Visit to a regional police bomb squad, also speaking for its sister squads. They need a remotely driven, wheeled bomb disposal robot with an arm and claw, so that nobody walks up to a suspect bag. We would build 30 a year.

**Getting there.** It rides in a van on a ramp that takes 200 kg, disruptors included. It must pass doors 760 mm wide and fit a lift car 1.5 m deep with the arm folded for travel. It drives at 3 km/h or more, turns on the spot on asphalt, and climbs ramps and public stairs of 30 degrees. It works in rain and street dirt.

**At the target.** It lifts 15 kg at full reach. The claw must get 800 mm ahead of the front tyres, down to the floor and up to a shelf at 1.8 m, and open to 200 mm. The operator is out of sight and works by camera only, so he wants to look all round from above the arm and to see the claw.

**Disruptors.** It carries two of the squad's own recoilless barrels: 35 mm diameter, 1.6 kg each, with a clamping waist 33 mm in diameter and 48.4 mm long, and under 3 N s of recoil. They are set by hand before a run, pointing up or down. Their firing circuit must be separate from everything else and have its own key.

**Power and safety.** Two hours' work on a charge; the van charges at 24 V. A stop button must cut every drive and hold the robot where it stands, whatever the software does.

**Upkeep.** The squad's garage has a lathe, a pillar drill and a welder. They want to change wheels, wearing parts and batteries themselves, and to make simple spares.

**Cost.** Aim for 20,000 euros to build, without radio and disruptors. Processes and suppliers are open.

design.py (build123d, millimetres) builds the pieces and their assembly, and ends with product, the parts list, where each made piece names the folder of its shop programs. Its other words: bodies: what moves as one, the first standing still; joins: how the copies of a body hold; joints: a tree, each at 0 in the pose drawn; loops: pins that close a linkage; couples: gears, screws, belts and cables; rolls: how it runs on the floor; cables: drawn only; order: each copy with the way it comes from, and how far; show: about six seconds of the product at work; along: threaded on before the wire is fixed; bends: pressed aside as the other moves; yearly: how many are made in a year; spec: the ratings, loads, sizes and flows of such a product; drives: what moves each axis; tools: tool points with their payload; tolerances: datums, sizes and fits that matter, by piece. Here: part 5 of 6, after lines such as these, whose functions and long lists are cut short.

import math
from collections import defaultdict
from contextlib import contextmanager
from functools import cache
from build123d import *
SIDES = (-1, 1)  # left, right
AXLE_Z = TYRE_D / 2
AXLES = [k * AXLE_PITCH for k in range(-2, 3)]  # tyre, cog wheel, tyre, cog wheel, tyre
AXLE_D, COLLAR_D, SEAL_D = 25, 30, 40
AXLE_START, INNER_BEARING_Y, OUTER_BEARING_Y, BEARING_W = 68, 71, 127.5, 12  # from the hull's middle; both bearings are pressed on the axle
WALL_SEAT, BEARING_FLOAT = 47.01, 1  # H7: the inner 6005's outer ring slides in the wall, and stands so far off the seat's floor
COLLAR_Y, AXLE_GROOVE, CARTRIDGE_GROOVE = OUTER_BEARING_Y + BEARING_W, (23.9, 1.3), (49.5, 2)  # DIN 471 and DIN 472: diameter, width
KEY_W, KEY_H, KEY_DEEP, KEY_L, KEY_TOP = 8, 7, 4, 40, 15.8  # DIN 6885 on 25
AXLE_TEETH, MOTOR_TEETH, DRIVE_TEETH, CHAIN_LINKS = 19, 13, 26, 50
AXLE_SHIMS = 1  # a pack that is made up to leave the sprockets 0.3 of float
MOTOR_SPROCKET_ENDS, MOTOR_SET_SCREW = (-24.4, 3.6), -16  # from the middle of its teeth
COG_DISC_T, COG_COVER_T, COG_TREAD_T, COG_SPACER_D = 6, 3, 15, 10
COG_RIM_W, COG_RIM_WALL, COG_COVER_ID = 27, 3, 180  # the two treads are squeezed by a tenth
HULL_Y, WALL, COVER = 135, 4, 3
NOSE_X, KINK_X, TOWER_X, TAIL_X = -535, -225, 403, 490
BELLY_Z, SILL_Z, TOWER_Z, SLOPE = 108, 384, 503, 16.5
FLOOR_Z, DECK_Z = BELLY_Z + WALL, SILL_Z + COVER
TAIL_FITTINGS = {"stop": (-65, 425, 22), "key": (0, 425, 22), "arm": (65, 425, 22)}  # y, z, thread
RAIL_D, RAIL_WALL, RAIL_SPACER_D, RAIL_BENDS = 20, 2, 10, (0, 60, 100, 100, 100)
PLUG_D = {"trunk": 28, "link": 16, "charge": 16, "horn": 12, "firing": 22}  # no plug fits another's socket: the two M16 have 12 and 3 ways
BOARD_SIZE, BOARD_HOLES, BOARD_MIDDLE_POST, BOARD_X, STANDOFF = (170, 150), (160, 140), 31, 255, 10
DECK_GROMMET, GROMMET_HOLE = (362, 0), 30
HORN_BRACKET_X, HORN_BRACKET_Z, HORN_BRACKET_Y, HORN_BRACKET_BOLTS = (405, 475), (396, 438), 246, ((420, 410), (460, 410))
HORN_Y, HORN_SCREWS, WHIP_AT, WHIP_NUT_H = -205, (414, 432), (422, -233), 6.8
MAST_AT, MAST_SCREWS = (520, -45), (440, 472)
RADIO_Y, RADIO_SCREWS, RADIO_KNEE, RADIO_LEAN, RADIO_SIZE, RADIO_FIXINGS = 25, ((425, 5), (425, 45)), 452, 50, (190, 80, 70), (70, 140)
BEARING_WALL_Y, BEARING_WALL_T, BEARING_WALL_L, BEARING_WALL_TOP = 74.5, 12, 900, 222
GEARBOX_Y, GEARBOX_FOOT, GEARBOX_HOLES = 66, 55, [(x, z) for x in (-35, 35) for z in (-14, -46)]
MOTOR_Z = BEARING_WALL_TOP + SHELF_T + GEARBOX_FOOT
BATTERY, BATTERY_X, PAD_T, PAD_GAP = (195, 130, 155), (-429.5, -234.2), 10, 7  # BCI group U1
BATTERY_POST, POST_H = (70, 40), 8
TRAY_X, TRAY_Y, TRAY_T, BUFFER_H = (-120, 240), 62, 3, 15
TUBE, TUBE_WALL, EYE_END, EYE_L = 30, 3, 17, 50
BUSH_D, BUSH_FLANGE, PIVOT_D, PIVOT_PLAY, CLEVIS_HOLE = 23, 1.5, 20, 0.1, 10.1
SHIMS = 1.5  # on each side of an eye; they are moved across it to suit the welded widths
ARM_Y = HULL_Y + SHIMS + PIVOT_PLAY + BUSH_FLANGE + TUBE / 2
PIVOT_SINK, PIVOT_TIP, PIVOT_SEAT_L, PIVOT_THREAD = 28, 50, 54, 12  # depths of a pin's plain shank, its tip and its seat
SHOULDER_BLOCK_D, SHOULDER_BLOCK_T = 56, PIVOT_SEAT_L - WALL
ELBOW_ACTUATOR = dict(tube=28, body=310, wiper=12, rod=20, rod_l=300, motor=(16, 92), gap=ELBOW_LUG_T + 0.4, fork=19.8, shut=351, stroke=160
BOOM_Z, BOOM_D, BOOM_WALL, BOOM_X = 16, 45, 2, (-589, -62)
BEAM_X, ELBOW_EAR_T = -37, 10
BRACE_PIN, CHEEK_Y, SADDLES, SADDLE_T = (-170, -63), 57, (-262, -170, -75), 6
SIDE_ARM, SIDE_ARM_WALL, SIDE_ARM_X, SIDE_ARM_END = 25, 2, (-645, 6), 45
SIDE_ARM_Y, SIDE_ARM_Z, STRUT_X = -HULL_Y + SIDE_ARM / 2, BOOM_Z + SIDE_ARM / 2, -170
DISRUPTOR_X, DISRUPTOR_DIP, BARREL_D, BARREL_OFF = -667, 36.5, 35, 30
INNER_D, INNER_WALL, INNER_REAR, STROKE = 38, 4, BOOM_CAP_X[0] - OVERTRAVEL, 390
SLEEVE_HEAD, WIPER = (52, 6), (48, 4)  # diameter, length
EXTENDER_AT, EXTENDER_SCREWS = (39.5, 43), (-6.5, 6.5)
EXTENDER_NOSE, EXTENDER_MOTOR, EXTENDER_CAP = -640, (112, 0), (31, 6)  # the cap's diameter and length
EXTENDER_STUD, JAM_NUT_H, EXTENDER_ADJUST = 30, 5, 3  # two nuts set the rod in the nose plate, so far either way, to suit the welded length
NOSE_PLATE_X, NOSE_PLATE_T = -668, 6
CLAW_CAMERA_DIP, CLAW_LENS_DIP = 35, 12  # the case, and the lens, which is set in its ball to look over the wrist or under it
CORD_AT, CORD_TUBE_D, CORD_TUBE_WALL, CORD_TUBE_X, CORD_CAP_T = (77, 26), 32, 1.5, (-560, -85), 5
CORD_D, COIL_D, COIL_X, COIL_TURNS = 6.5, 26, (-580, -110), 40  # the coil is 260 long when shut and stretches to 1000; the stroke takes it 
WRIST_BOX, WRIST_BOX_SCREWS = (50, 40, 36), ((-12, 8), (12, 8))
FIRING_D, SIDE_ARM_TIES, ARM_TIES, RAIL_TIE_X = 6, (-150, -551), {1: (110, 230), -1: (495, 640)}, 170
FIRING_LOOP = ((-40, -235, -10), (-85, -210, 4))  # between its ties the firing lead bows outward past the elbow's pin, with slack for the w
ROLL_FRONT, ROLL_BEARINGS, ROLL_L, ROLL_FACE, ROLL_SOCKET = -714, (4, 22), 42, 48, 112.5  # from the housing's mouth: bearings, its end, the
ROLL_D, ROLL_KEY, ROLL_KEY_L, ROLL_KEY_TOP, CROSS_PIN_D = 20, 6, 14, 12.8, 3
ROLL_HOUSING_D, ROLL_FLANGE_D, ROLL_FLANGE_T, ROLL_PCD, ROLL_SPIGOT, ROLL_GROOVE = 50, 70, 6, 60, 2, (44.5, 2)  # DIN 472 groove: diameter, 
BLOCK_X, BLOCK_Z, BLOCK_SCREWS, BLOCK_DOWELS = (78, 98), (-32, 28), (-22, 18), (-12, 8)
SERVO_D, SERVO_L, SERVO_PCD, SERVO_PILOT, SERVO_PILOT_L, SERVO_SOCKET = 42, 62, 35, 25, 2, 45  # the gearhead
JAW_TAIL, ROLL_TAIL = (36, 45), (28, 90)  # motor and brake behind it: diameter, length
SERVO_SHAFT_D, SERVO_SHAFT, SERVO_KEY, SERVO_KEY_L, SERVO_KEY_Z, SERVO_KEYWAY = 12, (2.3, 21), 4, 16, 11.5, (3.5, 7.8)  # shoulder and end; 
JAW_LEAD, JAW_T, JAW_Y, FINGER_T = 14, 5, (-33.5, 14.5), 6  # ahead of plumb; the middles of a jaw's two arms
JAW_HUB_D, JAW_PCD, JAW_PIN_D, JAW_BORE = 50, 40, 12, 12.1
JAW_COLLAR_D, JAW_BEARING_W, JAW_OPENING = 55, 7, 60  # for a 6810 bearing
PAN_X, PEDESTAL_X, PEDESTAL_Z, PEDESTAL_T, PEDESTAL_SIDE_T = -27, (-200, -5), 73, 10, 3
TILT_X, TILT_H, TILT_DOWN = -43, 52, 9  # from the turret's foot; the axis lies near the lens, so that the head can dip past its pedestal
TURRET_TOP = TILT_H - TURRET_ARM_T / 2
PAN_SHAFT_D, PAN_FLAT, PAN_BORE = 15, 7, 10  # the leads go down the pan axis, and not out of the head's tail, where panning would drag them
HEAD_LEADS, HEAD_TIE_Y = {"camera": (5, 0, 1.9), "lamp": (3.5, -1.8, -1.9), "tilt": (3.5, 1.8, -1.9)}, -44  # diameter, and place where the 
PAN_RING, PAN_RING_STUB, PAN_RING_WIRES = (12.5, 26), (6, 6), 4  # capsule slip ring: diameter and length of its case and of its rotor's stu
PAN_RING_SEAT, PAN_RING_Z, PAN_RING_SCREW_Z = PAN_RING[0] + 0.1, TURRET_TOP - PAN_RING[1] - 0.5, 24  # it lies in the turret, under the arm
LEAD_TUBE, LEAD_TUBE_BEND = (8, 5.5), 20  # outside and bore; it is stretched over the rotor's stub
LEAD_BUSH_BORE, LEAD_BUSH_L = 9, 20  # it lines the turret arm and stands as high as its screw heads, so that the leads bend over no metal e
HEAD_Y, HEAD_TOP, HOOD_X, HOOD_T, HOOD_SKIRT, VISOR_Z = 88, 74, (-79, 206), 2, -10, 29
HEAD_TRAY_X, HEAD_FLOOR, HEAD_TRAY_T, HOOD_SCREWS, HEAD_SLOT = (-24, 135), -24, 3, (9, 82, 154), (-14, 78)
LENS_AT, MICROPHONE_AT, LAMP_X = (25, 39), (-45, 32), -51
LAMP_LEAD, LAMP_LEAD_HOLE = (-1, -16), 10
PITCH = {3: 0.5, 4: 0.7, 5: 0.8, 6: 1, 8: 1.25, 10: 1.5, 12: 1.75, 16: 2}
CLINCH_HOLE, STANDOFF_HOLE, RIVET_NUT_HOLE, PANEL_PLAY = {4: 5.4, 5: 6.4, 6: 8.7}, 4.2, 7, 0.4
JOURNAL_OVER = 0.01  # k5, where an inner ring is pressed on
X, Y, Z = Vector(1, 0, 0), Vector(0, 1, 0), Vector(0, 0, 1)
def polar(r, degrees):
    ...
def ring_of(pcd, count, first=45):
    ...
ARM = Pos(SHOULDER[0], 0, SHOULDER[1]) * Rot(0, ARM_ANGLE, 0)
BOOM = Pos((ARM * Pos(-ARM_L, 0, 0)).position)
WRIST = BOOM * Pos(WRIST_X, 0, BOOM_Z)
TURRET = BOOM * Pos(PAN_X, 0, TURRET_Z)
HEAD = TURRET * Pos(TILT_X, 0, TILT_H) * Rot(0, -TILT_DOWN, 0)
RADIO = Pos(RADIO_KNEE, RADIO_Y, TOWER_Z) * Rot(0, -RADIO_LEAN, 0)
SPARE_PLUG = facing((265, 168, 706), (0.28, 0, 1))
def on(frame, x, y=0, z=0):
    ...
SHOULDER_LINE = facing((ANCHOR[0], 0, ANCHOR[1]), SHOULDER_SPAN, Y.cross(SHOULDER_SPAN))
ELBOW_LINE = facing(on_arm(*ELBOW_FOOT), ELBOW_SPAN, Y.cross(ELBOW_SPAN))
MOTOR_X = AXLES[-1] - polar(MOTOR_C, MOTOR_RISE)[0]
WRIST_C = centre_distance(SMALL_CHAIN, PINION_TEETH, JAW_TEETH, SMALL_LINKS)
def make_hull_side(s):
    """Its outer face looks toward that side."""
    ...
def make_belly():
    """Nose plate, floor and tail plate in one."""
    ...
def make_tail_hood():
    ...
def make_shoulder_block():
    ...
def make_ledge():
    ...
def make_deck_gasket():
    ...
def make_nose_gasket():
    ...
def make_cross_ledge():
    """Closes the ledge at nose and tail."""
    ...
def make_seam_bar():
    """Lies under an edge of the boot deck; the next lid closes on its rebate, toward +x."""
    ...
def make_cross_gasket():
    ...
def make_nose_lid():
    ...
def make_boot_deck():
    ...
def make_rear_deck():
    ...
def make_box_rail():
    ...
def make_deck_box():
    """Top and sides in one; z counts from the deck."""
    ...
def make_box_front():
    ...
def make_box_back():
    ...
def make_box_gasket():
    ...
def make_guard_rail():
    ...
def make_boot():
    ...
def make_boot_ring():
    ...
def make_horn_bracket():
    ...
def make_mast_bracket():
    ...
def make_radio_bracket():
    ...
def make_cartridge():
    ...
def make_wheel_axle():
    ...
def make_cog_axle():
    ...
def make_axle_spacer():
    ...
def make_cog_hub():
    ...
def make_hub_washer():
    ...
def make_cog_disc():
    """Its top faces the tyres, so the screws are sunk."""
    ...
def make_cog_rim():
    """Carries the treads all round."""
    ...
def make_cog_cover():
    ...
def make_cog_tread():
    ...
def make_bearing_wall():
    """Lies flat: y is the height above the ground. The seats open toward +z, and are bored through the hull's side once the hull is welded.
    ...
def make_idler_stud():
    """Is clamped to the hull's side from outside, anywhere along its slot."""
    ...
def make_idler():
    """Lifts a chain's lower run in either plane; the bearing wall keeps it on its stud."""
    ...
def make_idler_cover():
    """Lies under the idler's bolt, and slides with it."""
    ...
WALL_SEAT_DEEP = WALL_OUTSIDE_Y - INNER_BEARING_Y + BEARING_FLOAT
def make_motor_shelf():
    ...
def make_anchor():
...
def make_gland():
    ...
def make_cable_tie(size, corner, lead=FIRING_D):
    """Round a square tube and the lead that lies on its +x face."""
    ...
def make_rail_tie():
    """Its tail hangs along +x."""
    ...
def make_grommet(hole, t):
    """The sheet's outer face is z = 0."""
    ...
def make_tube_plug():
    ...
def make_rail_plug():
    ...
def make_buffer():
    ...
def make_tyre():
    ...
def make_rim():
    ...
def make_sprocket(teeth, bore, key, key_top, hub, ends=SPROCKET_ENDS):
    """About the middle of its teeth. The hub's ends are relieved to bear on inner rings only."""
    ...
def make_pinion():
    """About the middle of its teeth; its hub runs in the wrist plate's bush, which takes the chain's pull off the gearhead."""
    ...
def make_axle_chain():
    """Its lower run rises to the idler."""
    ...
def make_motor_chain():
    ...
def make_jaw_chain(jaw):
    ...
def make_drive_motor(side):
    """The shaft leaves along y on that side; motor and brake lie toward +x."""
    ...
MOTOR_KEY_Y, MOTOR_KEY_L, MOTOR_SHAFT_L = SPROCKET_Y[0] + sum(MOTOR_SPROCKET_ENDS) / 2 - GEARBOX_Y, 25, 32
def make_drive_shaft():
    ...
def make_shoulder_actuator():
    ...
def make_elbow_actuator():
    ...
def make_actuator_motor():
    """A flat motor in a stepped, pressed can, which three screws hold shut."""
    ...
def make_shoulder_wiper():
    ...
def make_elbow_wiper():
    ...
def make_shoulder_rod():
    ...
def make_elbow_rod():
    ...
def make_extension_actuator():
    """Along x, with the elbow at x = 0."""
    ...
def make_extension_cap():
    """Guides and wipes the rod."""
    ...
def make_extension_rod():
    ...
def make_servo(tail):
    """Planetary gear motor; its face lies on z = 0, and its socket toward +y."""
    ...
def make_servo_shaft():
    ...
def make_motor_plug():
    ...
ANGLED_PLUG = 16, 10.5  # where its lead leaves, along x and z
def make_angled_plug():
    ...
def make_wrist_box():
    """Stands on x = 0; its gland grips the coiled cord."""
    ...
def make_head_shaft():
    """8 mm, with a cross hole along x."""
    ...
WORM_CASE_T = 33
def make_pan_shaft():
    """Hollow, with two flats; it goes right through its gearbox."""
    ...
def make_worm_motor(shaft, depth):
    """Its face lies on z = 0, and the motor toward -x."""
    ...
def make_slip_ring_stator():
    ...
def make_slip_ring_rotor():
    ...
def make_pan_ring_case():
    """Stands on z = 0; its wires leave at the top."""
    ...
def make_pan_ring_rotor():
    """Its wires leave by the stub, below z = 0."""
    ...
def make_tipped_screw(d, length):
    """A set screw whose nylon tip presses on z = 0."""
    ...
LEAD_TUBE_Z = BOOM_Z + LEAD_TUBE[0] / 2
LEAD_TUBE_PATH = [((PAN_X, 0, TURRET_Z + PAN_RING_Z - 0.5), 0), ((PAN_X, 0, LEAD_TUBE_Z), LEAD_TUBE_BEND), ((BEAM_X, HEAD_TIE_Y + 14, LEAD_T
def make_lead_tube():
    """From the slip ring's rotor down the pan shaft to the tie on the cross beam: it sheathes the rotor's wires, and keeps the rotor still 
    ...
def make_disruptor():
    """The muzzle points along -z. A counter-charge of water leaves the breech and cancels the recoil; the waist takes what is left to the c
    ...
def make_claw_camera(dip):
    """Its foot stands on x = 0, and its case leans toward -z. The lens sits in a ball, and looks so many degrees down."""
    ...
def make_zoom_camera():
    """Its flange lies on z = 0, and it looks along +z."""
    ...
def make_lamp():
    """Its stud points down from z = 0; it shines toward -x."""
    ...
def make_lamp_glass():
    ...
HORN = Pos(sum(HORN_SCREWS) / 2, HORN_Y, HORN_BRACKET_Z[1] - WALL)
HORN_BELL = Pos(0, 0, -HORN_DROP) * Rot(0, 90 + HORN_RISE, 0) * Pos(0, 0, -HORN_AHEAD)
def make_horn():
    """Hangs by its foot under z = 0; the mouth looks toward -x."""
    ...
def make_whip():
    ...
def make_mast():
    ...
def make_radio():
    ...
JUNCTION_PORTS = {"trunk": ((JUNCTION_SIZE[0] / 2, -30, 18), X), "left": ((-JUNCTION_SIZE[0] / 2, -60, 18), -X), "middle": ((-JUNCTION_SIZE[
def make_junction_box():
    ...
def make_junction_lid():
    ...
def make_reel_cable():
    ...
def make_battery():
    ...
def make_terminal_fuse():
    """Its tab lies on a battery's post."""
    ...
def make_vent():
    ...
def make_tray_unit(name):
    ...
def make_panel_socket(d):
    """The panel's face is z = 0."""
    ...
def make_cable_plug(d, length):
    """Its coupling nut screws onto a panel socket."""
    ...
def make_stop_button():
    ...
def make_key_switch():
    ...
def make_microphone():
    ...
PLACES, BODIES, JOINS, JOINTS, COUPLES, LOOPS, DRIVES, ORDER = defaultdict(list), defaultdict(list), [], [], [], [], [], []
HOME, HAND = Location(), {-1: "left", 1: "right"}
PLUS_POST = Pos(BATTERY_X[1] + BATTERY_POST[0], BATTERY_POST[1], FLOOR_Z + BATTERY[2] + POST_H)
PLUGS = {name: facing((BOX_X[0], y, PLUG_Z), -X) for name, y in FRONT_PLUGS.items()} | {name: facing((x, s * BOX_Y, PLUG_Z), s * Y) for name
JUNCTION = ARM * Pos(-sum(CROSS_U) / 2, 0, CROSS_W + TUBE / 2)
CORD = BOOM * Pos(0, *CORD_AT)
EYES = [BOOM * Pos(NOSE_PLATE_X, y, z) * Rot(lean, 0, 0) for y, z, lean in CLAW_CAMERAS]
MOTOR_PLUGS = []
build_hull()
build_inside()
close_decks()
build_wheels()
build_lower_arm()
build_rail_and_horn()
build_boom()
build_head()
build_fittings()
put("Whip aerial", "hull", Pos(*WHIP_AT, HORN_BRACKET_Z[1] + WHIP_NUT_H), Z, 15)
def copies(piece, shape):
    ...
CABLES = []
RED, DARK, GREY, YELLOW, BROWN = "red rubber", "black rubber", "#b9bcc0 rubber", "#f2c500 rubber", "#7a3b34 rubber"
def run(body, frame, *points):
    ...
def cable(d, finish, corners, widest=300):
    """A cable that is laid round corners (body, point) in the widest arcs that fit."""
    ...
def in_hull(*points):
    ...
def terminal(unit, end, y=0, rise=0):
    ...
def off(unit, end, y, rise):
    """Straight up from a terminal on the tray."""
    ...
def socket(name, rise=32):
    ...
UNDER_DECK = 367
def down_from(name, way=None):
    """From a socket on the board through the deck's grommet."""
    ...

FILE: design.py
def lay_hull_cables():
    post, (front, rear) = FLOOR_Z + BATTERY[2] + 5, BATTERY_X
    inside = lambda d, finish, corners: cable(d, finish, corners, 3.6 * d)
    inside(8, DARK, in_hull((front + 77, 40, post), (rear - 77, 40, post)))
    inside(8, RED, run("hull", PLUS_POST, (37, 0, 0), (37, 0, -62)) + in_hull((-127, 58, 150), (-20, 58, 150), (24, 57, 176), (60, 52, 222)) + off("Contactor", 1, 0, 35)[::-1])
    inside(8, DARK, in_hull((front - 70, 33, post), (front - 70, 0, post + 4), (front, 0, post + 10), (-126, 0, post + 10), (-126, 0, 168), terminal("Drive controller", -1, -30, -1)))
    for end, d in ((-1, 5), (1, 4)):
        inside(d, RED, in_hull(terminal("Contactor", end, 4, -3), terminal("Contactor", end, 14, -3)) + off("Breakers", end, -7, 27)[::-1])
    inside(8, RED, off("Contactor", -1, 0, 30) + off("Drive controller", 1, -30, 56)[::-1])
    inside(4, RED, off("Breakers", 1, 7, 23) + off("Converter", -1, 20, 19)[::-1])
    for end, y, rise in ((-1, -54, 32), (1, -46, 40)):
        x, y0, z = terminal("Contactor", end, 0, -3)
        inside(4, RED, in_hull((x, y0 - 4, z), (x, y, z)) + off("Return diode", end, 0, rise)[::-1])
    inside(4, DARK, off("Converter", -1, -20, 19) + in_hull((112, -58, 188), (-40, -58, 176), (-58, -30, 166), (-76, -30, 166)))
    for s, y in zip(SIDES, (0, 30)):
        inside(10, DARK, off("Drive controller", 1, y, 90) + in_hull((150, s * 45, 376), (MOTOR_X + 95, s * 45, 376), (MOTOR_X + 112, s * 42, MOTOR_Z + 80)))
        inside(4, DARK, down_from(f"{HAND[s]} brake") + in_hull((420, s * 40, UNDER_DECK + 8), (MOTOR_X + 217, s * 40, MOTOR_Z + 74)))
        line = Pos(0, s * BEARING_WALL_Y, 0) * SHOULDER_LINE
        inside(5, DARK, down_from(f"{HAND[s]} shoulder") + in_hull((300, s * 26, UNDER_DECK), (70, s * 22, UNDER_DECK), (36, s * 30, 318)) + run(f"{HAND[s]} shoulder actuator", line, (40, -s * 26, 135), (35, -s * 26, 88)))
    for name, (y, z, _) in TAIL_FITTINGS.items():
        inside(4, GREY, down_from("tail", name) + in_hull((420, y / 2, UNDER_DECK + 3), (424, y, z), (TAIL_X - 38, y, z)))
    to_tray = lambda x, y: in_hull((300, y, UNDER_DECK), (x, y, UNDER_DECK), (x, y, 204))
    inside(5, RED, down_from("power", "plus") + to_tray(134, 3) + in_hull((105, 36, 204)) + off("Breakers", -1, 7, 39)[::-1])
    inside(5, DARK, down_from("power", "minus") + to_tray(140, -3) + in_hull((95, -2, 210), (-50, -12, 205), (-80, -4, 185), (-80, -26, 167)))
    inside(4, GREY, down_from("converter") + to_tray(156, -9) + off("Converter", 1, -20, 34)[::-1])
    inside(4, GREY, down_from("contactor") + to_tray(142, -14) + in_hull((126, -36, 180), (105, -36, 178)))
    inside(4, GREY, down_from("controller") + to_tray(142, 12) + in_hull((60, 16, 200), (-30, 16, 192)) + off("Drive controller", -1, 30, 23)[::-1])
    for name, (a, b) in zip(("left elbow", "lamp", "right elbow", "head", "boom"), ring_of(12, 5, 0)):
        inside(4 if name == "lamp" else 5, GREY, socket(name, 24) + run("hull", PLUGS["trunk"], (a, b, -26), (a, b, -10)))
    for name in ("link", "charge", "horn", "firing"):
        inside(4, GREY, socket(name, 22) + run("hull", PLUGS[name], (0, 0, -24), (0, 0, -10)))
    cable(4, DARK, run("hull", PLUGS["horn"], (0, 0, 34), (0, 0, 49)) + in_hull((281, -146, 452), (300, -112, 446), (345, -122, 420)) + run("hull", HORN * HORN_BELL, (0, 55, 85), (0, 30, 90)))
    cable(9, YELLOW, run("hull", PLUGS["link"], (0, 0, 34), (0, 0, 80)) + in_hull((0, 10, 452), (5, -5, 528), (95, 10, 535), (186, 20, 497), (300, 25, 452), (362, 25, 460)) + run("hull", RADIO, (16, 0, WALL + RADIO_SIZE[2] / 2)))
    cable(4, DARK, run("hull", RADIO, (150, -RADIO_SIZE[1] / 2, 14), (150, -62, 14)) + in_hull((552, -50, 550), (552, -45, 468), (MAST_AT[0], MAST_AT[1], 468), (*MAST_AT, TOWER_Z + WALL - 18)))
    cable(4, DARK, run("hull", RADIO, (50, -RADIO_SIZE[1] / 2, 20), (50, -75, 20)) + in_hull((484, -125, 530), (484, -165, 505), (478, -200, 458), (455, -233, 449), (WHIP_AT[0] + 9, WHIP_AT[1], HORN_BRACKET_Z[1] + WHIP_NUT_H + 4)))


def gland(port, k, out):
    """From the junction box's terminal strip out through one of a gland's three ways."""
    (x, y, z), way = JUNCTION_PORTS[port]
    a, b = ring_of(8, 3, 90)[k] if port != "trunk" else (0, 0)
    return run("lower arm", JUNCTION, (10 * way.X, y + a, z + b), (x + way.X * 12, y + a, z + b), (x + way.X * out, y + a, z + b))


HEAD_LOOP = ((250, -56, 1015), (130, -14, 1030), (90, -14, 960), (170, -14, 900), (290, -14, 945))  # slack for the elbow


def beside(corners, offset):
    """The corners of a lead that keeps beside these, as far off as at the first."""
    ways, laid = [(b - a).normalized() for (_, a), (_, b) in zip(corners, corners[1:])], []
    for (body, point), before, after in zip(corners, ways[:1] + ways, ways + ways[-1:]):
        offset -= before * offset.dot(before + after) / before.dot(before + after)
        laid.append((body, point + offset))
        offset -= after * offset.dot(after)
    return laid


def lay_head_leads():
    """Only the slip ring's own wires lie on the pan axis. They part into the three leads above the lead bush, where each has a loop for the tilt, and behind the tie on the cross beam."""
    mouth, tube = (0, 0, TURRET_TOP + LEAD_BUSH_L), [point for point, _ in LEAD_TUBE_PATH]
    cable(PAN_RING_WIRES, DARK, run("turret", TURRET, (0, 0, PAN_RING_Z + PAN_RING[1]), mouth))
    cable(PAN_RING_WIRES, DARK, run("boom", TURRET, (0, 0, PAN_RING_Z - PAN_RING_STUB[1])) + run("boom", BOOM, *tube[1:]), LEAD_TUBE_BEND)
    above = run("turret", TURRET, (0, 0, TILT_H + 38), mouth)
    below = run("boom", BOOM, tube[-1], (BEAM_X, HEAD_TIE_Y - 36, LEAD_TUBE_Z), (58, -68, LEAD_TUBE_Z)) + run("lower arm", HOME, *HEAD_LOOP)
    loops = {"camera": (GREY, [(HEAD_TRAY_X[0] + 41, 25, 47), (70, 40, 47), (112, 48, 40), (100, 8, 34)]),
             "lamp": (BROWN, [(-25, LAMP_LEAD[1], 124), (*LAMP_LEAD, 102), (*LAMP_LEAD, 68), (*LAMP_LEAD, 50), (60, -40, 56), (108, -30, 58), (96, -4, 52)]),
             "tilt": (RED, [*[(x, -TILT_FACE_Y - WORM_CASE_T / 2, 0) for x in (92, 124)], (124, -68, 36), (62, -68, 36)])}
    for k, (name, (d, x, y)) in enumerate(HEAD_LEADS.items()):
        finish, loop = loops[name]
        cable(d, finish, run("head", HEAD, *loop) + beside(above, Vector(x, y)))
        cable(d, finish, beside(below, Vector(x, 0, y)) + gland("middle", k, 50)[::-1])


def lay_arm_cables():
    cable(14, YELLOW, run("hull", PLUGS["trunk"], (0, 0, 34), (0, 0, 100)) + in_hull((-80, -12, 408), (-84, -142, 400), (40, -150, 408), (112, -128, 450), (135, -50, 480), (200, -28, 560), (400, -30, 625)) + gland("trunk", 0, 75)[::-1])
    for s, port in zip(SIDES, ("left", "right")):
        line = Pos(0, s * CHEEK_Y, 0) * ELBOW_LINE
        cable(5, DARK, gland(port, 1, 55) + run(f"{HAND[s]} elbow actuator", line, (85, -26, ELBOW_ACTUATOR["motor"][1]), (60, -26, ELBOW_ACTUATOR["motor"][1])))
    cable(5, DARK, gland("left", 0, 45) + run("lower arm", ARM, (-462, 60, 50), (-462, 160, 34), (-420, 182, 6), (-370, 176, -14)) + run("lower arm", SPARE_PLUG, (0, 0, 90), (0, 0, 65), (0, 0, 20)))
    cable(3, DARK, run("head", HEAD, (HEAD_TRAY_X[0] + 16, *MICROPHONE_AT), (10, *MICROPHONE_AT), (8, LENS_AT[0] - 31, 42)))
    boom_loop = lambda y: run("lower arm", HOME, (300, y, 960), (250, y, 1010), (300, y, 1080))
    cable(5, DARK, gland("right", 0, 60) + boom_loop(72) + run("boom", BOOM, (EXTENDER_MOTOR[0], 14, -20), (EXTENDER_MOTOR[0], 14, EXTENDER_AT[1] + EXTENDER_MOTOR[1] - 44)))
    cable(4, DARK, gland("right", 2, 60) + boom_loop(84) + run("boom", BOOM, (70, 30, -45), (36, 0, 0), (34, 0, 56), (PAN_X + 18, 0, 56)))
    cable(CORD_D, DARK, gland("right", 1, 70) + boom_loop(95) + run("boom", CORD, (70, 0, -70), (45, 0, 0), (CORD_TUBE_X[1] + 40, 0, 0), (COIL_X[1] + 10, 0, 0)))
    CABLES[-1]["through"] += coil()


def coil():
    """The cord's coiled length, from the gland on the cord tube to that on the wrist box. The extension draws it out of the tube."""
    r, lead, quarters = (COIL_D - CORD_D) / 2, (COIL_X[0] - COIL_X[1]) / COIL_TURNS, 4 * COIL_TURNS
    turns = [((COIL_X[1] + lead * k / 4, *polar(r, 90 * k)), Vector(lead, *polar(2 * math.pi * r, 90 * k + 90)).normalized()) for k in range(quarters + 1)]
    tail = [((x, 0, 0), -X) for x in (COIL_X[0] - 8, NOSE_PLATE_X + NOSE_PLATE_T + WRIST_BOX[0] + 16)]
    return [["boom" if k < 8 else "extension", list(on(CORD, *point)), list(way)] for k, (point, way) in enumerate(turns + tail)]


def lay_wrist_cables():
    (y, z), (_, wide, high), (roll, front, rear) = CORD_AT, WRIST_BOX, MOTOR_PLUGS
    at_nose = lambda *points: run("extension", BOOM, *points)
    cable(4, DARK, run("extension", roll, (0, 0, 14), (0, 0, y - (wide + SERVO_D) / 2)))
    cable(5, DARK, at_nose((-645, y - 8, z + high / 2), (-645, y - 8, 76), (-690, 62, 66), (ROLL_FRONT - 7, 48, 44), (ROLL_FRONT - 7, 21.7, BOOM_Z + 12.5)))
    cable(4, DARK, at_nose((-625, y - 8, z + high / 2), (-625, y - 8, 90), (-696, 44, 88)) + run("extension", EYES[0], (-30, 16, -6)))
    cable(4, DARK, at_nose((-640, y + wide / 2, z), (-640, 122, z), (-696, 130, -60)) + run("extension", EYES[1], (-30, 34, -6), (-30, 16, -6)))
    back = BLOCK_X[1] + 2.2
    low = SERVO_D / 2 + ANGLED_PLUG[1]  # this lead lies on the wrist block, under the claw camera's view
    cable(4, DARK, run("wrist", WRIST, (back + 1, *polar(20, 140)), (back + 3, -37.5, low + 3), (WRIST_C, -37.5, low)) + run("wrist", front, (0, -ANGLED_PLUG[0], ANGLED_PLUG[1])), 12)
    cable(4, DARK, run("wrist", WRIST, (back, 0, -20), (back, 0, -44), (92, 3, -68)) + run("wrist", rear, (0, 0, 34), (0, 0, 14)), 12)


def lay_firing_lead():
    """Two screened pairs, up the right rail, across to the left one and along the side arm; they part at the last tie."""
    rail, side = ARM_Y + (TUBE + FIRING_D) / 2, SIDE_ARM_Y - (SIDE_ARM + FIRING_D) / 2
    tied = lambda x: [(x + along, side, SIDE_ARM_Z) for along in (18, 4, -14)]
    cable(FIRING_D, GREY, run("hull", PLUGS["firing"], (0, 0, 34), (0, 0, 85)) + in_hull((440, 200, 440), (480, 190, 490))
          + run("lower arm", ARM, (30 - ARM_TIES[1][0], rail, 0), (-ARM_TIES[1][1] - 40, rail, 0), (-400, rail, 10), (-424, rail, 40), (-424, 130, 84), (-424, -110, 84))
          + run("lower arm", ARM, (-430, -rail - 6, 60), (-445, -rail, 0), (-ARM_TIES[-1][0] - 16, -rail, 0), (-565, -rail - 8, -48), (24 - ARM_TIES[-1][1], -rail, 0), (-ARM_TIES[-1][1] - 26, -rail, 0))
          + run("boom", BOOM, *FIRING_LOOP, *tied(SIDE_ARM_TIES[0]), (-205, -141, 18), (-250, -141, -10), (-315, -141, -72), (-380, -141, -88), (-440, -141, -66), (-497, -141, -15), *tied(SIDE_ARM_TIES[1])))
    for breech in PLACES["Disruptor"]:
        contact, under = on(breech, 0, 0, 50), -Z.rotate(Axis.Y, -DISRUPTOR_DIP)
        cable(4, GREY, run("boom", BOOM, tied(SIDE_ARM_TIES[1])[-1], (-578, side - 2, 22), (-584, (side + contact.Y) / 2 - 16, -6)) + [("boom", contact + out * under) for out in (50, 23.5)])


lay_hull_cables()
lay_arm_cables()
lay_head_leads()
lay_wrist_cables()
lay_firing_lead()


if __name__ == "__main__":
    assembly = Compound(children=[
        *copies("Belly", make_belly()),  # Belly
        *copies("Clinch nut M6", make_clinch_nut(6)),  # Clinch nut M6
        *copies("Bearer", make_bearer()),  # Bearer
        *copies("Hull side", make_hull_side(-1)),  # Hull side
        *copies("Hull side right", make_hull_side(1)),  # Hull side right
        *copies("Shoulder block", make_shoulder_block()),  # Shoulder block
        *copies("Ledge", make_ledge()),  # Ledge
        *copies("Tail hood", make_tail_hood()),  # Tail hood
        *copies("Clinch nut M5", make_clinch_nut(5)),  # Clinch nut M5
        *copies("Cross ledge", make_cross_ledge()),  # Cross ledge
        *copies("Vent", make_vent()),  # Vent
        *copies("Stop button", make_stop_button()),  # Stop button
        *copies("Panel nut M22", make_nut(22, 27, 4)),  # Panel nut M22
        *copies("Key switch", make_key_switch()),  # Key switch
        *copies("Arming switch", make_key_switch()),  # Arming switch
        *copies("Panel socket", make_panel_socket(PLUG_D["link"])),  # Panel socket
        *copies("Panel nut M16", make_nut(16, 19, 3)),  # Panel nut M16
        *copies("Socket cap", make_cable_plug(PLUG_D["charge"], 22)),  # Socket cap
        *copies("Cartridge", make_cartridge()),  # Cartridge
        *copies("Bearing 6005 outer ring", make_ring(32.1, 47, 12)),  # Bearing 6005 outer ring
        *copies("Bearing 6005 inner ring", make_ring(25, 32, 12)),  # Bearing 6005 inner ring
        *copies("Shaft seal", make_seal(COLLAR_D, SEAL_D, 5)),  # Shaft seal
        *copies("Circlip 47", make_circlip(41, CARTRIDGE_GROOVE[0], 1.75)),  # Circlip 47
        *copies("Button screw M5x16", make_screw("ISO7380", 5, 16)),  # Button screw M5x16
        *copies("Button screw M6x12", make_screw("ISO7380", 6, 12)),  # Button screw M6x12
        *copies("Wheel axle", make_wheel_axle()),  # Wheel axle
        *copies("Axle spacer", make_axle_spacer()),  # Axle spacer
        *copies("Axle sprocket", make_sprocket(AXLE_TEETH, AXLE_D, KEY_W, KEY_TOP, 42)),  # Axle sprocket
        *copies("Circlip 25", make_circlip(AXLE_GROOVE[0], 31, 1.2)),  # Circlip 25
        *copies("Shims 25", make_ring(AXLE_D + 0.1, 35, AXLE_SHIMS)),  # Shims 25
        *copies("Cog axle", make_cog_axle()),  # Cog axle
        *copies("Drive sprocket", make_sprocket(DRIVE_TEETH, AXLE_D, KEY_W, KEY_TOP, 42)),  # Drive sprocket
        *copies("Axle chain", make_axle_chain()),  # Axle chain
        *copies("Bearing wall", make_bearing_wall()),  # Bearing wall
        *copies("Idler stud", make_idler_stud()),  # Idler stud
        *copies("Idler", make_idler()),  # Idler
        *copies("Idler cover", make_idler_cover()),  # Idler cover
        *copies("Hex bolt M8x25", make_screw("ISO4017", 8, 25)),  # Hex bolt M8x25
        *copies("Bearing 6004 outer ring", make_ring(27.1, 42, 12)),  # Bearing 6004 outer ring
        *copies("Bearing 6004 inner ring", make_ring(20, 27, 12)),  # Bearing 6004 inner ring
        *copies("Button screw M8x20", make_screw("ISO7380", 8, 20)),  # Button screw M8x20
        *copies("Tray", make_tray()),  # Tray
        *copies("Clinch nut M4", make_clinch_nut(4)),  # Clinch nut M4
        *copies("Rubber buffer", make_buffer()),  # Rubber buffer
        *copies("Button screw M5x8", make_screw("ISO7380", 5, 8)),  # Button screw M5x8
        *copies("Drive controller", make_tray_unit("Drive controller")),  # Drive controller
        *copies("Button screw M4x8", make_screw("ISO7380", 4, 8)),  # Button screw M4x8
        *copies("Contactor", make_tray_unit("Contactor")),  # Contactor
        *copies("Breakers", make_tray_unit("Breakers")),  # Breakers
        *copies("Converter", make_tray_unit("Converter")),  # Converter
        *copies("Return diode", make_tray_unit("Return diode")),  # Return diode
        *copies("Button screw M5x10", make_screw("ISO7380", 5, 10)),  # Button screw M5x10
        *copies("Motor shelf", make_motor_shelf()),  # Motor shelf
        *copies("Drive motor left", make_drive_motor(-1)),  # Drive motor left
        *copies("Drive motor shaft", make_drive_shaft()),  # Drive motor shaft
        *copies("Key 6x6x25", make_key(6, 6, MOTOR_KEY_L)),  # Key 6x6x25
        *copies("Motor sprocket", make_sprocket(MOTOR_TEETH, 20, 6, 12.8, 37, MOTOR_SPROCKET_ENDS)),  # Motor sprocket
        *copies("Set screw M6x6", make_screw("ISO4026", 6, 6)),  # Set screw M6x6
        *copies("Drive motor right", make_drive_motor(1)),  # Drive motor right
        *copies("Button screw M8x16", make_screw("ISO7380", 8, 16)),  # Button screw M8x16
        *copies("Washer M6", make_ring(6.4, 12, 1.6)),  # Washer M6
        *copies("Cap screw M6x20", make_screw("ISO4762", 6, 20)),  # Cap screw M6x20
        *copies("Motor chain", make_motor_chain()),  # Motor chain
        *copies("Anchor", make_anchor()),  # Anchor
        *copies("Cap screw M6x25", make_screw("ISO4762", 6, 25)),  # Cap screw M6x25
        *copies("Shoulder actuator", make_shoulder_actuator()),  # Shoulder actuator
        *copies("Shoulder actuator rod", make_shoulder_rod()),  # Shoulder actuator rod
        *copies("Shoulder actuator motor", make_actuator_motor()),  # Shoulder actuator motor
        *copies("Shoulder actuator wiper", make_shoulder_wiper()),  # Shoulder actuator wiper
        *copies("Shoulder screw 10x30", make_shoulder_screw(10, 30)),  # Shoulder screw 10x30
        *copies("Lock nut M8", make_nut(8, 13, 6.8, 2.4)),  # Lock nut M8
        *copies("Battery", make_battery()),  # Battery
        *copies("Battery strap", make_battery_strap()),  # Battery strap
        *copies("Battery pad", make_battery_pad()),  # Battery pad
        *copies("Cap screw M6x12", make_screw("ISO4762", 6, 12)),  # Cap screw M6x12
        *copies("Main fuse", make_terminal_fuse()),  # Main fuse
        *copies("Deck gasket", make_deck_gasket()),  # Deck gasket
        *copies("Nose gasket", make_nose_gasket()),  # Nose gasket
        *copies("Cross gasket", make_cross_gasket()),  # Cross gasket
        *copies("Boot deck", make_boot_deck()),  # Boot deck
        *copies("Seam bar", make_seam_bar()),  # Seam bar
        *copies("Boot", make_boot()),  # Boot
        *copies("Boot ring", make_boot_ring()),  # Boot ring
        *copies("Button screw M4x10", make_screw("ISO7380", 4, 10)),  # Button screw M4x10
        *copies("Rear deck", make_rear_deck()),  # Rear deck
        *copies("Box rail", make_box_rail()),  # Box rail
        *copies("Standoff M3x10", make_ring(3, STANDOFF_HOLE, STANDOFF)),  # Standoff M3x10
        *copies("Grommet", make_grommet(GROMMET_HOLE, COVER)),  # Grommet
        *copies("Control board", make_control_board()),  # Control board
        *copies("Button screw M3x8", make_screw("ISO7380", 3, 8)),  # Button screw M3x8
        *copies("Box gasket", make_box_gasket()),  # Box gasket
        *copies("Deck box", make_deck_box()),  # Deck box
        *copies("Box front", make_box_front()),  # Box front
        *copies("Box back", make_box_back()),  # Box back
        *copies("Trunk socket", make_panel_socket(PLUG_D["trunk"])),  # Trunk socket
        *copies("Charge socket", make_panel_socket(PLUG_D["charge"])),  # Charge socket
        *copies("Horn socket", make_panel_socket(PLUG_D["horn"])),  # Horn socket
        *copies("Firing socket", make_panel_socket(PLUG_D["firing"])),  # Firing socket
        *copies("Panel nut M28", make_nut(28, 32, 4)),  # Panel nut M28
        *copies("Button screw M5x12", make_screw("ISO7380", 5, 12)),  # Button screw M5x12
        *copies("Trunk plug", make_cable_plug(PLUG_D["trunk"], 34)),  # Trunk plug
        *copies("Cable plug", make_cable_plug(PLUG_D["link"], 34)),  # Cable plug
        *copies("Horn plug", make_cable_plug(PLUG_D["horn"], 34)),  # Horn plug
        *copies("Firing plug", make_cable_plug(PLUG_D["firing"], 34)),  # Firing plug
        *copies("Nose lid", make_nose_lid()),  # Nose lid
        *copies("Wing screw", make_wing_screw(5, 12)),  # Wing screw
        *copies("Horn bracket", make_horn_bracket()),  # Horn bracket
        *copies("Nut M8", make_nut(8, 13, WHIP_NUT_H)),  # Nut M8
        *copies("Horn", make_horn()),  # Horn
        *copies("Guard rail", make_guard_rail()),  # Guard rail
        *copies("Spacer 10x20", make_ring(6.4, RAIL_SPACER_D, RAIL_D)),  # Spacer 10x20
        *copies("Rail plug", make_rail_plug()),  # Rail plug
        *copies("Button screw M6x30", make_screw("ISO7380", 6, 30)),  # Button screw M6x30
        *copies("Key 8x7x40", make_key(KEY_W, KEY_H, KEY_L)),  # Key 8x7x40
        *copies("Cog hub", make_cog_hub()),  # Cog hub
        *copies("Cog disc", make_cog_disc()),  # Cog disc
        *copies("Cog rim", make_cog_rim()),  # Cog rim
        *copies("Cog tread", make_cog_tread()),  # Cog tread
        *copies("Spacer 10x27", make_ring(6.4, COG_SPACER_D, COG_RIM_W)),  # Spacer 10x27
        *copies("Cog cover", make_cog_cover()),  # Cog cover
        *copies("Countersunk screw M6x45", make_screw("ISO10642", 6, 45)),  # Countersunk screw M6x45
        *copies("Lock nut M6", make_nut(6, 10, 5.2, 1.8)),  # Lock nut M6
        *copies("Hub washer", make_hub_washer()),  # Hub washer

        *copies("Hex bolt M10x25", make_screw("ISO4017", 10, 25)),  # Hex bolt M10x25
        *copies("Tyre", make_tyre()),  # Tyre
        *copies("Rim", make_rim()),  # Rim
        *copies("Arm rail", make_arm_rail()),  # Arm rail
        *copies("Top cross", make_top_cross()),  # Top cross
        *copies("Arm eye", make_arm_eye()),  # Arm eye
        *copies("Arm cross", make_arm_cross()),  # Arm cross
        *copies("Arm stub", make_arm_stub()),  # Arm stub
        *copies("Shoulder lug", make_shoulder_lug()),  # Shoulder lug
        *copies("Elbow lug", make_elbow_lug()),  # Elbow lug
        *copies("Flanged bush 20", make_flanged_bush(PIVOT_D, BUSH_D, 11.5, 30)),  # Flanged bush 20
        *copies("Rivet nut M5", make_ring(5, RIVET_NUT_HOLE, 11)),  # Rivet nut M5
        *copies("Junction box", make_junction_box()),  # Junction box
        *copies("Junction box lid", make_junction_lid()),  # Junction box lid
        *copies("Button screw M4x12", make_screw("ISO7380", 4, 12)),  # Button screw M4x12
        *copies("Pivot pin", make_pivot_pin()),  # Pivot pin
        *copies("Shims 20", make_ring(PIVOT_D + 0.1, 28, SHIMS)),  # Shims 20
        *copies("Elbow actuator", make_elbow_actuator()),  # Elbow actuator
        *copies("Elbow actuator rod", make_elbow_rod()),  # Elbow actuator rod
        *copies("Elbow actuator motor", make_actuator_motor()),  # Elbow actuator motor
        *copies("Elbow actuator wiper", make_elbow_wiper()),  # Elbow actuator wiper
        *copies("Shoulder screw 10x20", make_shoulder_screw(10, 20)),  # Shoulder screw 10x20
        *copies("Boom tube", make_boom_tube()),  # Boom tube
        *copies("Boom cap", make_boom_cap()),  # Boom cap
        *copies("Guide boss", make_guide_boss()),  # Guide boss
        *copies("Grease boss", make_grease_boss()),  # Grease boss
        *copies("Saddle", make_saddle()),  # Saddle
        *copies("Cheek", make_cheek()),  # Cheek
        *copies("Cross beam", make_cross_beam()),  # Cross beam
        *copies("Elbow ear", make_elbow_ear()),  # Elbow ear
        *copies("Elbow boss", make_elbow_boss()),  # Elbow boss
        *copies("Pedestal side", make_pedestal_side()),  # Pedestal side
        *copies("Strut", make_strut()),  # Strut
        *copies("Side arm", make_side_arm()),  # Side arm
        *copies("Side arm end", make_side_arm_end()),  # Side arm end
        *copies("Cord tube", make_cord_tube()),  # Cord tube
        *copies("Cord cap", make_cord_cap()),  # Cord cap
        *copies("Gland M12", make_gland()),  # Gland M12
        *copies("Grease nipple", make_grease_nipple_nipple()),  # Grease nipple
        *copies("Dowel 5x40", make_ring(0, 5, 40)),  # Dowel 5x40
        *copies("Tube plug", make_tube_plug()),  # Tube plug
        *copies("Clamp base", make_clamp_base()),  # Clamp base
        *copies("Disruptor", make_disruptor()),  # Disruptor
        *copies("Clamp cap", make_clamp_cap()),  # Clamp cap
        *copies("Wing screw M6x35", make_wing_screw(6, 35)),  # Wing screw M6x35
        *copies("Inner tube", make_inner_tube()),  # Inner tube
        *copies("Motor can", make_motor_can()),  # Motor can
        *copies("Guide bar", make_guide_bar()),  # Guide bar
        *copies("Guide nut", make_guide_nut()),  # Guide nut
        *copies("Fender washer M8", make_ring(8.4, 24, 2)),  # Fender washer M8
        *copies("Set screw M5x16", make_screw("ISO4026", 5, 16)),  # Set screw M5x16
        *copies("Tube wiper", make_seal(INNER_D, *WIPER)),  # Tube wiper
        *copies("Motor plate", make_motor_plate()),  # Motor plate
        *copies("Roll housing", make_roll_housing()),  # Roll housing
        *copies("Nose plate", make_nose_plate()),  # Nose plate
        *copies("Roll motor", make_servo(ROLL_TAIL)),  # Roll motor
        *copies("Roll motor shaft", make_servo_shaft()),  # Roll motor shaft
        *copies("Key 4x4x16", make_key(SERVO_KEY, SERVO_KEY, SERVO_KEY_L)),  # Key 4x4x16
        *copies("Motor plug", make_motor_plug()),  # Motor plug
        *copies("Angled plug", make_angled_plug()),  # Angled plug
        *copies("Roll spindle", make_roll_spindle()),  # Roll spindle
        *copies("Bearing spacer", make_bearing_spacer()),  # Bearing spacer
        *copies("Circlip 42", make_circlip(36, ROLL_GROOVE[0], 1.75)),  # Circlip 42
        *copies("Cap screw M5x16", make_screw("ISO4762", 5, 16)),  # Cap screw M5x16
        *copies("Slip ring stator", make_slip_ring_stator()),  # Slip ring stator
        *copies("Slip ring rotor", make_slip_ring_rotor()),  # Slip ring rotor
        *copies("Button screw M3x6", make_screw("ISO7380", 3, 6)),  # Button screw M3x6
        *copies("Front sleeve", make_front_sleeve()),  # Front sleeve
        *copies("Rear sleeve", make_rear_sleeve()),  # Rear sleeve
        *copies("Spring pin 3x12", make_spring_pin(12)),  # Spring pin 3x12
        *copies("Key 6x6x14", make_square_key(ROLL_KEY, ROLL_KEY_L)),  # Key 6x6x14
        *copies("Wrist block", make_wrist_block()),  # Wrist block
        *copies("Dowel 5x20", make_ring(0, 5, 20)),  # Dowel 5x20
        *copies("End washer", make_end_washer()),  # End washer
        *copies("Countersunk screw M8x20", make_screw("ISO10642", 8, 20)),  # Countersunk screw M8x20
        *copies("Wrist plate left", make_wrist_plate("front")),  # Wrist plate left
        *copies("Wrist plate right", make_wrist_plate("rear")),  # Wrist plate right
        *copies("Bush 20x10", make_ring(PIVOT_D, BUSH_D, 10)),  # Bush 20x10
        *copies("Bearing 6810 outer ring", make_ring(57.1, 65, JAW_BEARING_W)),  # Bearing 6810 outer ring
        *copies("Bearing 6810 inner ring", make_ring(JAW_HUB_D, 57, JAW_BEARING_W)),  # Bearing 6810 inner ring
        *copies("Jaw motor", make_servo(JAW_TAIL)),  # Jaw motor
        *copies("Jaw motor shaft", make_servo_shaft()),  # Jaw motor shaft
        *copies("Jaw hub", make_jaw_hub()),  # Jaw hub
        *copies("Button screw M6x25", make_screw("ISO7380", 6, 25)),  # Button screw M6x25
        *copies("Jaw arm", make_jaw_arm()),  # Jaw arm
        *copies("Finger", make_finger()),  # Finger
        *copies("Finger pad", make_finger_pad()),  # Finger pad
        *copies("Dowel 4x10", make_ring(0, 4, 10)),  # Dowel 4x10
        *copies("Dowel 4x40", make_ring(0, 4, 40)),  # Dowel 4x40
        *copies("Jaw sleeve", make_ring(12.2, 18, JAW_SLEEVE_Y[1] - JAW_SLEEVE_Y[0])),  # Jaw sleeve
        *copies("Jaw spacer", make_jaw_spacer()),  # Jaw spacer
        *copies("Jaw sprocket", make_jaw_sprocket()),  # Jaw sprocket
        *copies("Button screw M4x40", make_screw("ISO7380", 4, 40)),  # Button screw M4x40
        *copies("Pinion", make_pinion()),  # Pinion
        *copies("Fender washer M4", make_ring(4.3, 20, 1.25)),  # Fender washer M4
        *copies("Spring pin 3x14", make_spring_pin(14)),  # Spring pin 3x14
        *copies("Rear jaw chain", make_jaw_chain("rear")),  # Rear jaw chain
        *copies("Front jaw chain", make_jaw_chain("front")),  # Front jaw chain
        *copies("Jaw pin", make_jaw_pin()),  # Jaw pin
        *copies("Fender washer M6", make_ring(6.4, 30, 1.5)),  # Fender washer M6
        *copies("Guide pin", make_guide_pin()),  # Guide pin
        *copies("Extension actuator", make_extension_actuator()),  # Extension actuator
        *copies("Extension actuator rod", make_extension_rod()),  # Extension actuator rod
        *copies("Extension actuator motor", make_actuator_motor()),  # Extension actuator motor
        *copies("Extension actuator cap", make_extension_cap()),  # Extension actuator cap
        *copies("Thin nut M10", make_nut(10, 16, JAM_NUT_H)),  # Thin nut M10
        *copies("Cap screw M6x40", make_screw("ISO4762", 6, 40)),  # Cap screw M6x40
        *copies("Lock nut M10", make_nut(10, 16, 8.4, 3)),  # Lock nut M10
        *copies("Claw camera", make_claw_camera(CLAW_LENS_DIP)),  # Claw camera
        *copies("Side camera", make_claw_camera(CLAW_LENS_DIP)),  # Side camera
        *copies("Wrist box", make_wrist_box()),  # Wrist box
        *copies("Pedestal top", make_pedestal_top()),  # Pedestal top
        *copies("Pan motor", make_worm_motor(PAN_SHAFT_D, WORM_CASE_T)),  # Pan motor
        *copies("Pan motor shaft", make_pan_shaft()),  # Pan motor shaft
        *copies("Head motor", make_worm_motor(8, 12)),  # Head motor
        *copies("Head motor shaft", make_head_shaft()),  # Head motor shaft
        *copies("Button screw M4x16", make_screw("ISO7380", 4, 16)),  # Button screw M4x16
        *copies("Turret", make_turret()),  # Turret
        *copies("Turret arm", make_turret_arm()),  # Turret arm
        *copies("Cap screw M4x25", make_screw("ISO4762", 4, 25)),  # Cap screw M4x25
        *copies("Lead bush", make_ring(LEAD_BUSH_BORE, PAN_BORE + 0.04, LEAD_BUSH_L)),  # Lead bush
        *copies("Pan slip ring case", make_pan_ring_case()),  # Pan slip ring case
        *copies("Pan slip ring rotor", make_pan_ring_rotor()),  # Pan slip ring rotor
        *copies("Tipped set screw", make_tipped_screw(4, 6)),  # Tipped set screw
        *copies("Lead tube", make_lead_tube()),  # Lead tube
        *copies("Set screw M5x5", make_screw("ISO4026", 5, 5)),  # Set screw M5x5
        *copies("Motor cheek", make_motor_cheek()),  # Motor cheek
        *copies("Dowel 8x20", make_ring(0, 8, 20)),  # Dowel 8x20
        *copies("Bearing cheek", make_bearing_cheek()),  # Bearing cheek
        *copies("Flanged bush 8", make_flanged_bush(8.04, 10, 7.5, 15)),  # Flanged bush 8
        *copies("Camera tray", make_camera_tray()),  # Camera tray
        *copies("Microphone", make_microphone()),  # Microphone
        *copies("Panel nut M12", make_nut(12, 15, 3)),  # Panel nut M12
        *copies("Zoom camera", make_zoom_camera()),  # Zoom camera
        *copies("Camera hood", make_camera_hood()),  # Camera hood
        *copies("Hood gasket", make_hood_gasket()),  # Hood gasket
        *copies("Small grommet", make_grommet(LAMP_LEAD_HOLE, HOOD_T)),  # Small grommet
        *copies("Lamp", make_lamp()),  # Lamp
        *copies("Lamp glass", make_lamp_glass()),  # Lamp glass
        *copies("Reel bracket", make_reel_bracket()),  # Reel bracket
        *copies("Cable guide", make_cable_guide()),  # Cable guide
        *copies("Reel core", make_reel_core()),  # Reel core
        *copies("Reel flange", make_reel_flange()),  # Reel flange
        *copies("Reel cable", make_reel_cable()),  # Reel cable
        *copies("Wave washer M12", make_ring(12.4, 18, REEL_GAP)),  # Wave washer M12
        *copies("Shoulder screw 12x60", make_shoulder_screw(12, 60)),  # Shoulder screw 12x60
        *copies("Reel clamp", make_reel_clamp()),  # Reel clamp
        *copies("Button screw M6x45", make_screw("ISO7380", 6, 45)),  # Button screw M6x45
        *copies("Radio bracket", make_radio_bracket()),  # Radio bracket
        *copies("Radio", make_radio()),  # Radio
        *copies("Mast bracket", make_mast_bracket()),  # Mast bracket
        *copies("Mast aerial", make_mast()),  # Mast aerial
        *copies("Side arm tie", make_cable_tie(SIDE_ARM, SIDE_ARM_WALL)),  # Side arm tie
        *copies("Arm tie", make_cable_tie(TUBE, TUBE_WALL)),  # Arm tie
        *copies("Beam tie", make_cable_tie(TUBE, TUBE_WALL, LEAD_TUBE[0])),  # Beam tie
        *copies("Rail tie", make_rail_tie()),  # Rail tie
        *copies("Spare plug", make_cable_plug(8, 65)),  # Spare plug
        *copies("Whip aerial", make_whip()),  # Whip aerial
    ])


SHEET_ALLOY, BAR_ALLOY, MILD, FRAME = "aluminium 5052-H32", "aluminium 6061-T6", "mild steel S235", "structural steel S355"
WHITE, BLACK, ANODISED = "white paint", "black paint", "#2b2e36 anodised aluminium"
SERVO = "planetary servo gear motor 42 mm, 24 V 1.2 A, 6 rpm, 20 N m, 30 at peak, IP65, with spring brake, absolute output encoder and RS-485 driver, keyed shaft 12, {} long"
CAPSULE = "capsule slip ring 12.5 x 26, 18 ways, 2 A, gold contacts, for video and data, with AWG 28 PTFE wires"


def thread(d, start, end, male=False, pitch=None):
    return {"male": male, "d": d, "pitch": pitch or PITCH[d], "from": list(start), "to": list(end)}


def made(folder, material, finish, **more):
    return {"folder": folder, "material": material, "finish": finish, **more}


def bought(name, material=None, finish=None, grams=None, threads=None, **more):
    return {"bought": name, **{k: v for k, v in dict(material=material, finish=finish, grams=grams, threads=threads).items() if v}, **more}


GRIP = on(WRIST * Rot(0, JAW_LEAD, 0), 0, 0, -115)
SERVO_THREADS = [thread(4, (x, y, 0), (x, y, -10)) for x, y in ring_of(SERVO_PCD, 4)] + [thread(8, (0, SERVO_D / 2, -SERVO_SOCKET), (0, SERVO_D / 2 - 7, -SERVO_SOCKET), pitch=1)]
AXLE_JOURNALS = {"features": [{"at": [0, (AXLE_D + JOURNAL_OVER) / 2, y + BEARING_W / 2], "size": [-0.007, 0.007], "ra": 0.8} for y in (INNER_BEARING_Y, OUTER_BEARING_Y)]}  # 25 k5 to m5
WALL_SEATS = {"features": [{"at": [x + WALL_SEAT / 2, AXLE_Z, -WALL_SEAT_DEEP / 2], "size": [-0.01, 0.02]} for x in AXLES]}  # 47 H7, with 0.005 more for the router

product = {
    "name": "Six-wheeled bomb disposal robot",
    "yearly": 30,
    "pieces": {
        "Belly": made("belly", SHEET_ALLOY, WHITE),
        "Clinch nut M6": bought("CLINCH M6"),
        "Bearer": made("bearer", BAR_ALLOY, WHITE),
        "Hull side": made("hull_side", SHEET_ALLOY, WHITE),
        "Hull side right": made("hull_side_right", SHEET_ALLOY, WHITE),
        "Shoulder block": made("shoulder_block", BAR_ALLOY, WHITE, threads=[thread(PIVOT_THREAD, (0, 0, PIVOT_SINK - WALL), (0, 0, SHOULDER_BLOCK_T))]),
        "Ledge": made("ledge", SHEET_ALLOY, WHITE),
        "Tail hood": made("tail_hood", SHEET_ALLOY, WHITE),
        "Clinch nut M5": bought("CLINCH M5"),
        "Cross ledge": made("cross_ledge", BAR_ALLOY, WHITE),
        "Vent": bought("self-adhesive vent membrane on a polyester carrier, 212 x 22, IP66", "PET", "black plastic", 3),
        "Stop button": bought("emergency stop button 22 mm, 24 V 3 A, latching, IP67", "aluminium", "red paint", 70, [thread(22, (0, 0, 0), (0, 0, -20), True, 1.5)]),
        "Panel nut M22": bought("panel nut M22 x 1.5", "brass", "nickel", 8, [thread(22, (0, 0, 0), (0, 0, 4), pitch=1.5)]),
        "Key switch": bought("key switch 22 mm, 24 V 3 A, IP65", "stainless steel", "stainless steel", 70, [thread(22, (0, 0, 0), (0, 0, -20), True, 1.5)]),
        "Arming switch": bought("key switch 22 mm, 24 V 3 A, IP65, with a key of its own", "stainless steel", "stainless steel", 70, [thread(22, (0, 0, 0), (0, 0, -20), True, 1.5)]),
        "Panel socket": bought("circular panel socket M16, 12 ways, keyed, IP67", "brass", "nickel", 15, [thread(16, (0, 0, a), (0, 0, b), True, 1) for a, b in ((0, -10), (3, 11))]),
        "Panel nut M16": bought("panel nut M16 x 1", "brass", "nickel", 3, [thread(16, (0, 0, 0), (0, 0, 3), pitch=1)]),
        "Socket cap": bought("screw cap for an M16 socket", "brass", "nickel", 12, [thread(16, (0, 0, 4), (0, 0, 11), pitch=1)]),
        "Cartridge": made("cartridge", BAR_ALLOY, "aluminium"),
        "Bearing 6005 outer ring": bought("BEARING 6005"),
        "Bearing 6005 inner ring": bought("BEARING 6005"),
        "Shaft seal": bought("rotary shaft seal 30 x 40 x 5, type A", "rubber NBR", "black rubber", 5),
        "Circlip 47": bought("bore circlip DIN 472 47 x 1.75", "spring steel", "blackened steel", 6, flexible=True),
        "Button screw M5x16": {"bought": "ISO7380 M5x16", "finish": "zinc steel"},
        "Button screw M6x12": {"bought": "ISO7380 M6x12", "finish": "zinc steel"},
        "Wheel axle": made("wheel_axle", "steel C45", "zinc steel"),
        "Axle spacer": made("axle_spacer", BAR_ALLOY, "aluminium"),
        "Axle sprocket": bought("double-hub sprocket 08B-1, 19 teeth, 21 wide, bore 25 F7, keyway 8", "steel C45", "steel", 303),
        "Circlip 25": bought("shaft circlip DIN 471 25 x 1.2", "spring steel", "blackened steel", 2, flexible=True),
        "Shims 25": bought("pack of shim washers DIN 988 25 x 35, 0.5, 0.3 and 0.2 thick", "steel", "steel", 3.7),
        "Cog axle": made("cog_axle", "steel C45", "zinc steel"),
        "Drive sprocket": bought("double-hub sprocket 08B-1, 26 teeth, 21 wide, bore 25 F7, keyway 8", "steel C45", "steel", 523),
        "Axle chain": bought("roller chain 08B-1, 50 pitches", "steel", "grey steel", 440),
        "Bearing wall": made("bearing_wall", BAR_ALLOY, WHITE),
        "Idler stud": made("idler_stud", BAR_ALLOY, ANODISED),
        "Idler": made("idler", "acetal (POM)", "black plastic"),
        "Idler cover": made("idler_cover", SHEET_ALLOY, WHITE),
        "Hex bolt M8x25": {"bought": "ISO4017 M8x25", "finish": "zinc steel"},
        "Bearing 6004 outer ring": bought("BEARING 6004"),
        "Bearing 6004 inner ring": bought("BEARING 6004"),
        "Button screw M8x20": {"bought": "ISO7380 M8x20", "finish": "zinc steel"},
        "Tray": made("tray", SHEET_ALLOY, "aluminium"),
        "Clinch nut M4": bought("CLINCH M4"),
        "Rubber buffer": bought("rubber buffer 20 x 15, M5 at both ends", "rubber NR", "black rubber", 12, [thread(5, (0, 0, z), (0, 0, z + 6.5)) for z in (0, BUFFER_H - 6.5)]),
        "Button screw M5x8": {"bought": "ISO7380 M5x8", "finish": "zinc steel"},
        "Drive controller": bought("two-channel dc motor controller 24 V, 2 x 60 A, serial input", "aluminium", ANODISED, 450),
        "Button screw M4x8": {"bought": "ISO7380 M4x8", "finish": "zinc steel"},
        "Contactor": bought("dc contactor 125 A, coil 24 V 6 W", "PA6-GF30", "black plastic", 380),
        "Breakers": bought("block of two self-resetting circuit breakers, 24 V, 50 A and 5 A", "PA6-GF30", "black plastic", 90),
        "Converter": bought("dc converter 24 V to 12 V, 3 A, with an enable input", "aluminium", "aluminium", 280),
        "Return diode": bought("insulated Schottky diode module 100 V, 60 A, screw terminals", "PA6-GF30", "black plastic", 35),
        "Button screw M5x10": {"bought": "ISO7380 M5x10", "finish": "zinc steel"},
        "Motor shelf": made("motor_shelf", BAR_ALLOY, "aluminium"),
        "Drive motor left": bought("worm gear motor 24 V 750 W, 27:1, 111 rpm, 48 N m, with spring brake", "aluminium and steel", "dark grey paint", 7000, [thread(8, (x, -y, -GEARBOX_FOOT), (x, -y, 14 - GEARBOX_FOOT)) for x, y in GEARBOX_HOLES]),
        "Drive motor shaft": bought("worm gear motor 24 V 750 W, 27:1, 111 rpm, 48 N m, with spring brake", "steel", "steel", 200),
        "Key 6x6x25": bought("parallel key DIN6885 A 6 x 6 x 25", "steel C45", "steel", 7),
        "Motor sprocket": bought("sprocket 08B-1, 13 teeth, 28 wide, bore 20, keyway 6", "steel C45", "steel", 210, [thread(6, (12.8, 0, MOTOR_SET_SCREW), (18.5, 0, MOTOR_SET_SCREW))]),
        "Set screw M6x6": {"bought": "ISO4026 M6x6", "finish": "zinc steel"},
        "Drive motor right": bought("worm gear motor 24 V 750 W, 27:1, 111 rpm, 48 N m, with spring brake", "aluminium and steel", "dark grey paint", 7000, [thread(8, (x, y, -GEARBOX_FOOT), (x, y, 14 - GEARBOX_FOOT)) for x, y in GEARBOX_HOLES]),
        "Button screw M8x16": {"bought": "ISO7380 M8x16", "finish": "zinc steel"},
        "Washer M6": bought("ISO7089 M6"),
        "Cap screw M6x20": {"bought": "ISO4762 M6x20", "finish": "zinc steel"},
        "Motor chain": bought("roller chain 08B-1, 50 pitches, for the motor", "steel", "grey steel", 440),
        "Anchor": made("anchor", MILD, "zinc steel"),
        "Cap screw M6x25": {"bought": "ISO4762 M6x25", "finish": "zinc steel"},
        "Shoulder actuator": bought("linear actuator 24 V 7 A, 3 kN, 15 mm/s, stroke 240, self-locking, end switches, Hall sensor", "steel and zinc", "zinc steel", 950),
        "Shoulder actuator rod": bought("linear actuator 24 V 7 A, 3 kN, 15 mm/s, stroke 240, self-locking, end switches, Hall sensor", "stainless steel", "chrome", 630),
        "Shoulder actuator motor": bought("linear actuator 24 V 7 A, 3 kN, 15 mm/s, stroke 240, self-locking, end switches, Hall sensor", "steel", "brass", 750),
        "Shoulder actuator wiper": bought("linear actuator 24 V 7 A, 3 kN, 15 mm/s, stroke 240, self-locking, end switches, Hall sensor", "acetal (POM)", "black plastic", 4),
        "Shoulder screw 10x30": bought("shoulder screw 10 x 30, M8, ISO 7379, 12.9", "alloy steel 12.9", "zinc steel", 32.7, [thread(8, (0, 0, -2.8), (0, 0, -13), True)]),
        "Lock nut M8": bought("ISO7040 M8"),
        "Battery": bought("sealed lead-acid battery 12 V 35 Ah, U1", "lead and ABS", "dark grey plastic", 11000, [thread(6, (s * BATTERY_POST[0], BATTERY_POST[1], BATTERY[2]), (s * BATTERY_POST[0], BATTERY_POST[1], BATTERY[2] + POST_H)) for s in SIDES]),
        "Battery strap": made("battery_strap", MILD, "zinc steel"),
        "Battery pad": made("battery_pad", "foam", "black rubber"),
        "Cap screw M6x12": {"bought": "ISO4762 M6x12", "finish": "zinc steel"},
        "Main fuse": bought("battery terminal fuse 125 A, 58 V, on its insulated holder", "PA6-GF30", "red plastic", 90),
        "Deck gasket": made("deck_gasket", "foam", "black rubber"),
        "Nose gasket": made("nose_gasket", "foam", "black rubber"),
        "Cross gasket": made("cross_gasket", "foam", "black rubber"),
        "Boot deck": made("boot_deck", SHEET_ALLOY, WHITE),
        "Seam bar": made("seam_bar", BAR_ALLOY, WHITE),
        "Boot": made("boot", "rubber CR", "#8a4a2e rubber"),
        "Boot ring": made("boot_ring", SHEET_ALLOY, WHITE),
        "Button screw M4x10": {"bought": "ISO7380 M4x10", "finish": "zinc steel"},
        "Rear deck": made("rear_deck", SHEET_ALLOY, WHITE),
        "Box rail": made("box_rail", BAR_ALLOY, WHITE),
        "Standoff M3x10": bought("STANDOFF M3x10"),
        "Grommet": bought("rubber grommet for a 30 hole in 3 mm sheet", "rubber EPDM", "black rubber", 4),
        "Control board": made("control_board", "FR4", "green"),
        "Button screw M3x8": {"bought": "ISO7380 M3x8", "finish": "zinc steel"},
        "Box gasket": made("box_gasket", "foam", "black rubber"),
        "Deck box": made("deck_box", SHEET_ALLOY, WHITE),
        "Box front": made("box_front", SHEET_ALLOY, WHITE),
        "Box back": made("box_back", SHEET_ALLOY, WHITE),
        "Trunk socket": bought("circular panel socket M28, 41 ways, keyed, IP67", "aluminium", "nickel", 30, [thread(28, (0, 0, a), (0, 0, b), True, 1) for a, b in ((0, -10), (3, 11))]),
        "Charge socket": bought("circular panel socket M16, 3 ways, keyed, IP67", "brass", "nickel", 15, [thread(16, (0, 0, a), (0, 0, b), True, 1) for a, b in ((0, -10), (3, 11))]),
        "Horn socket": bought("circular panel socket M12, 2 ways, keyed, IP67", "brass", "nickel", 10, [thread(12, (0, 0, a), (0, 0, b), True, 1) for a, b in ((0, -10), (3, 11))]),
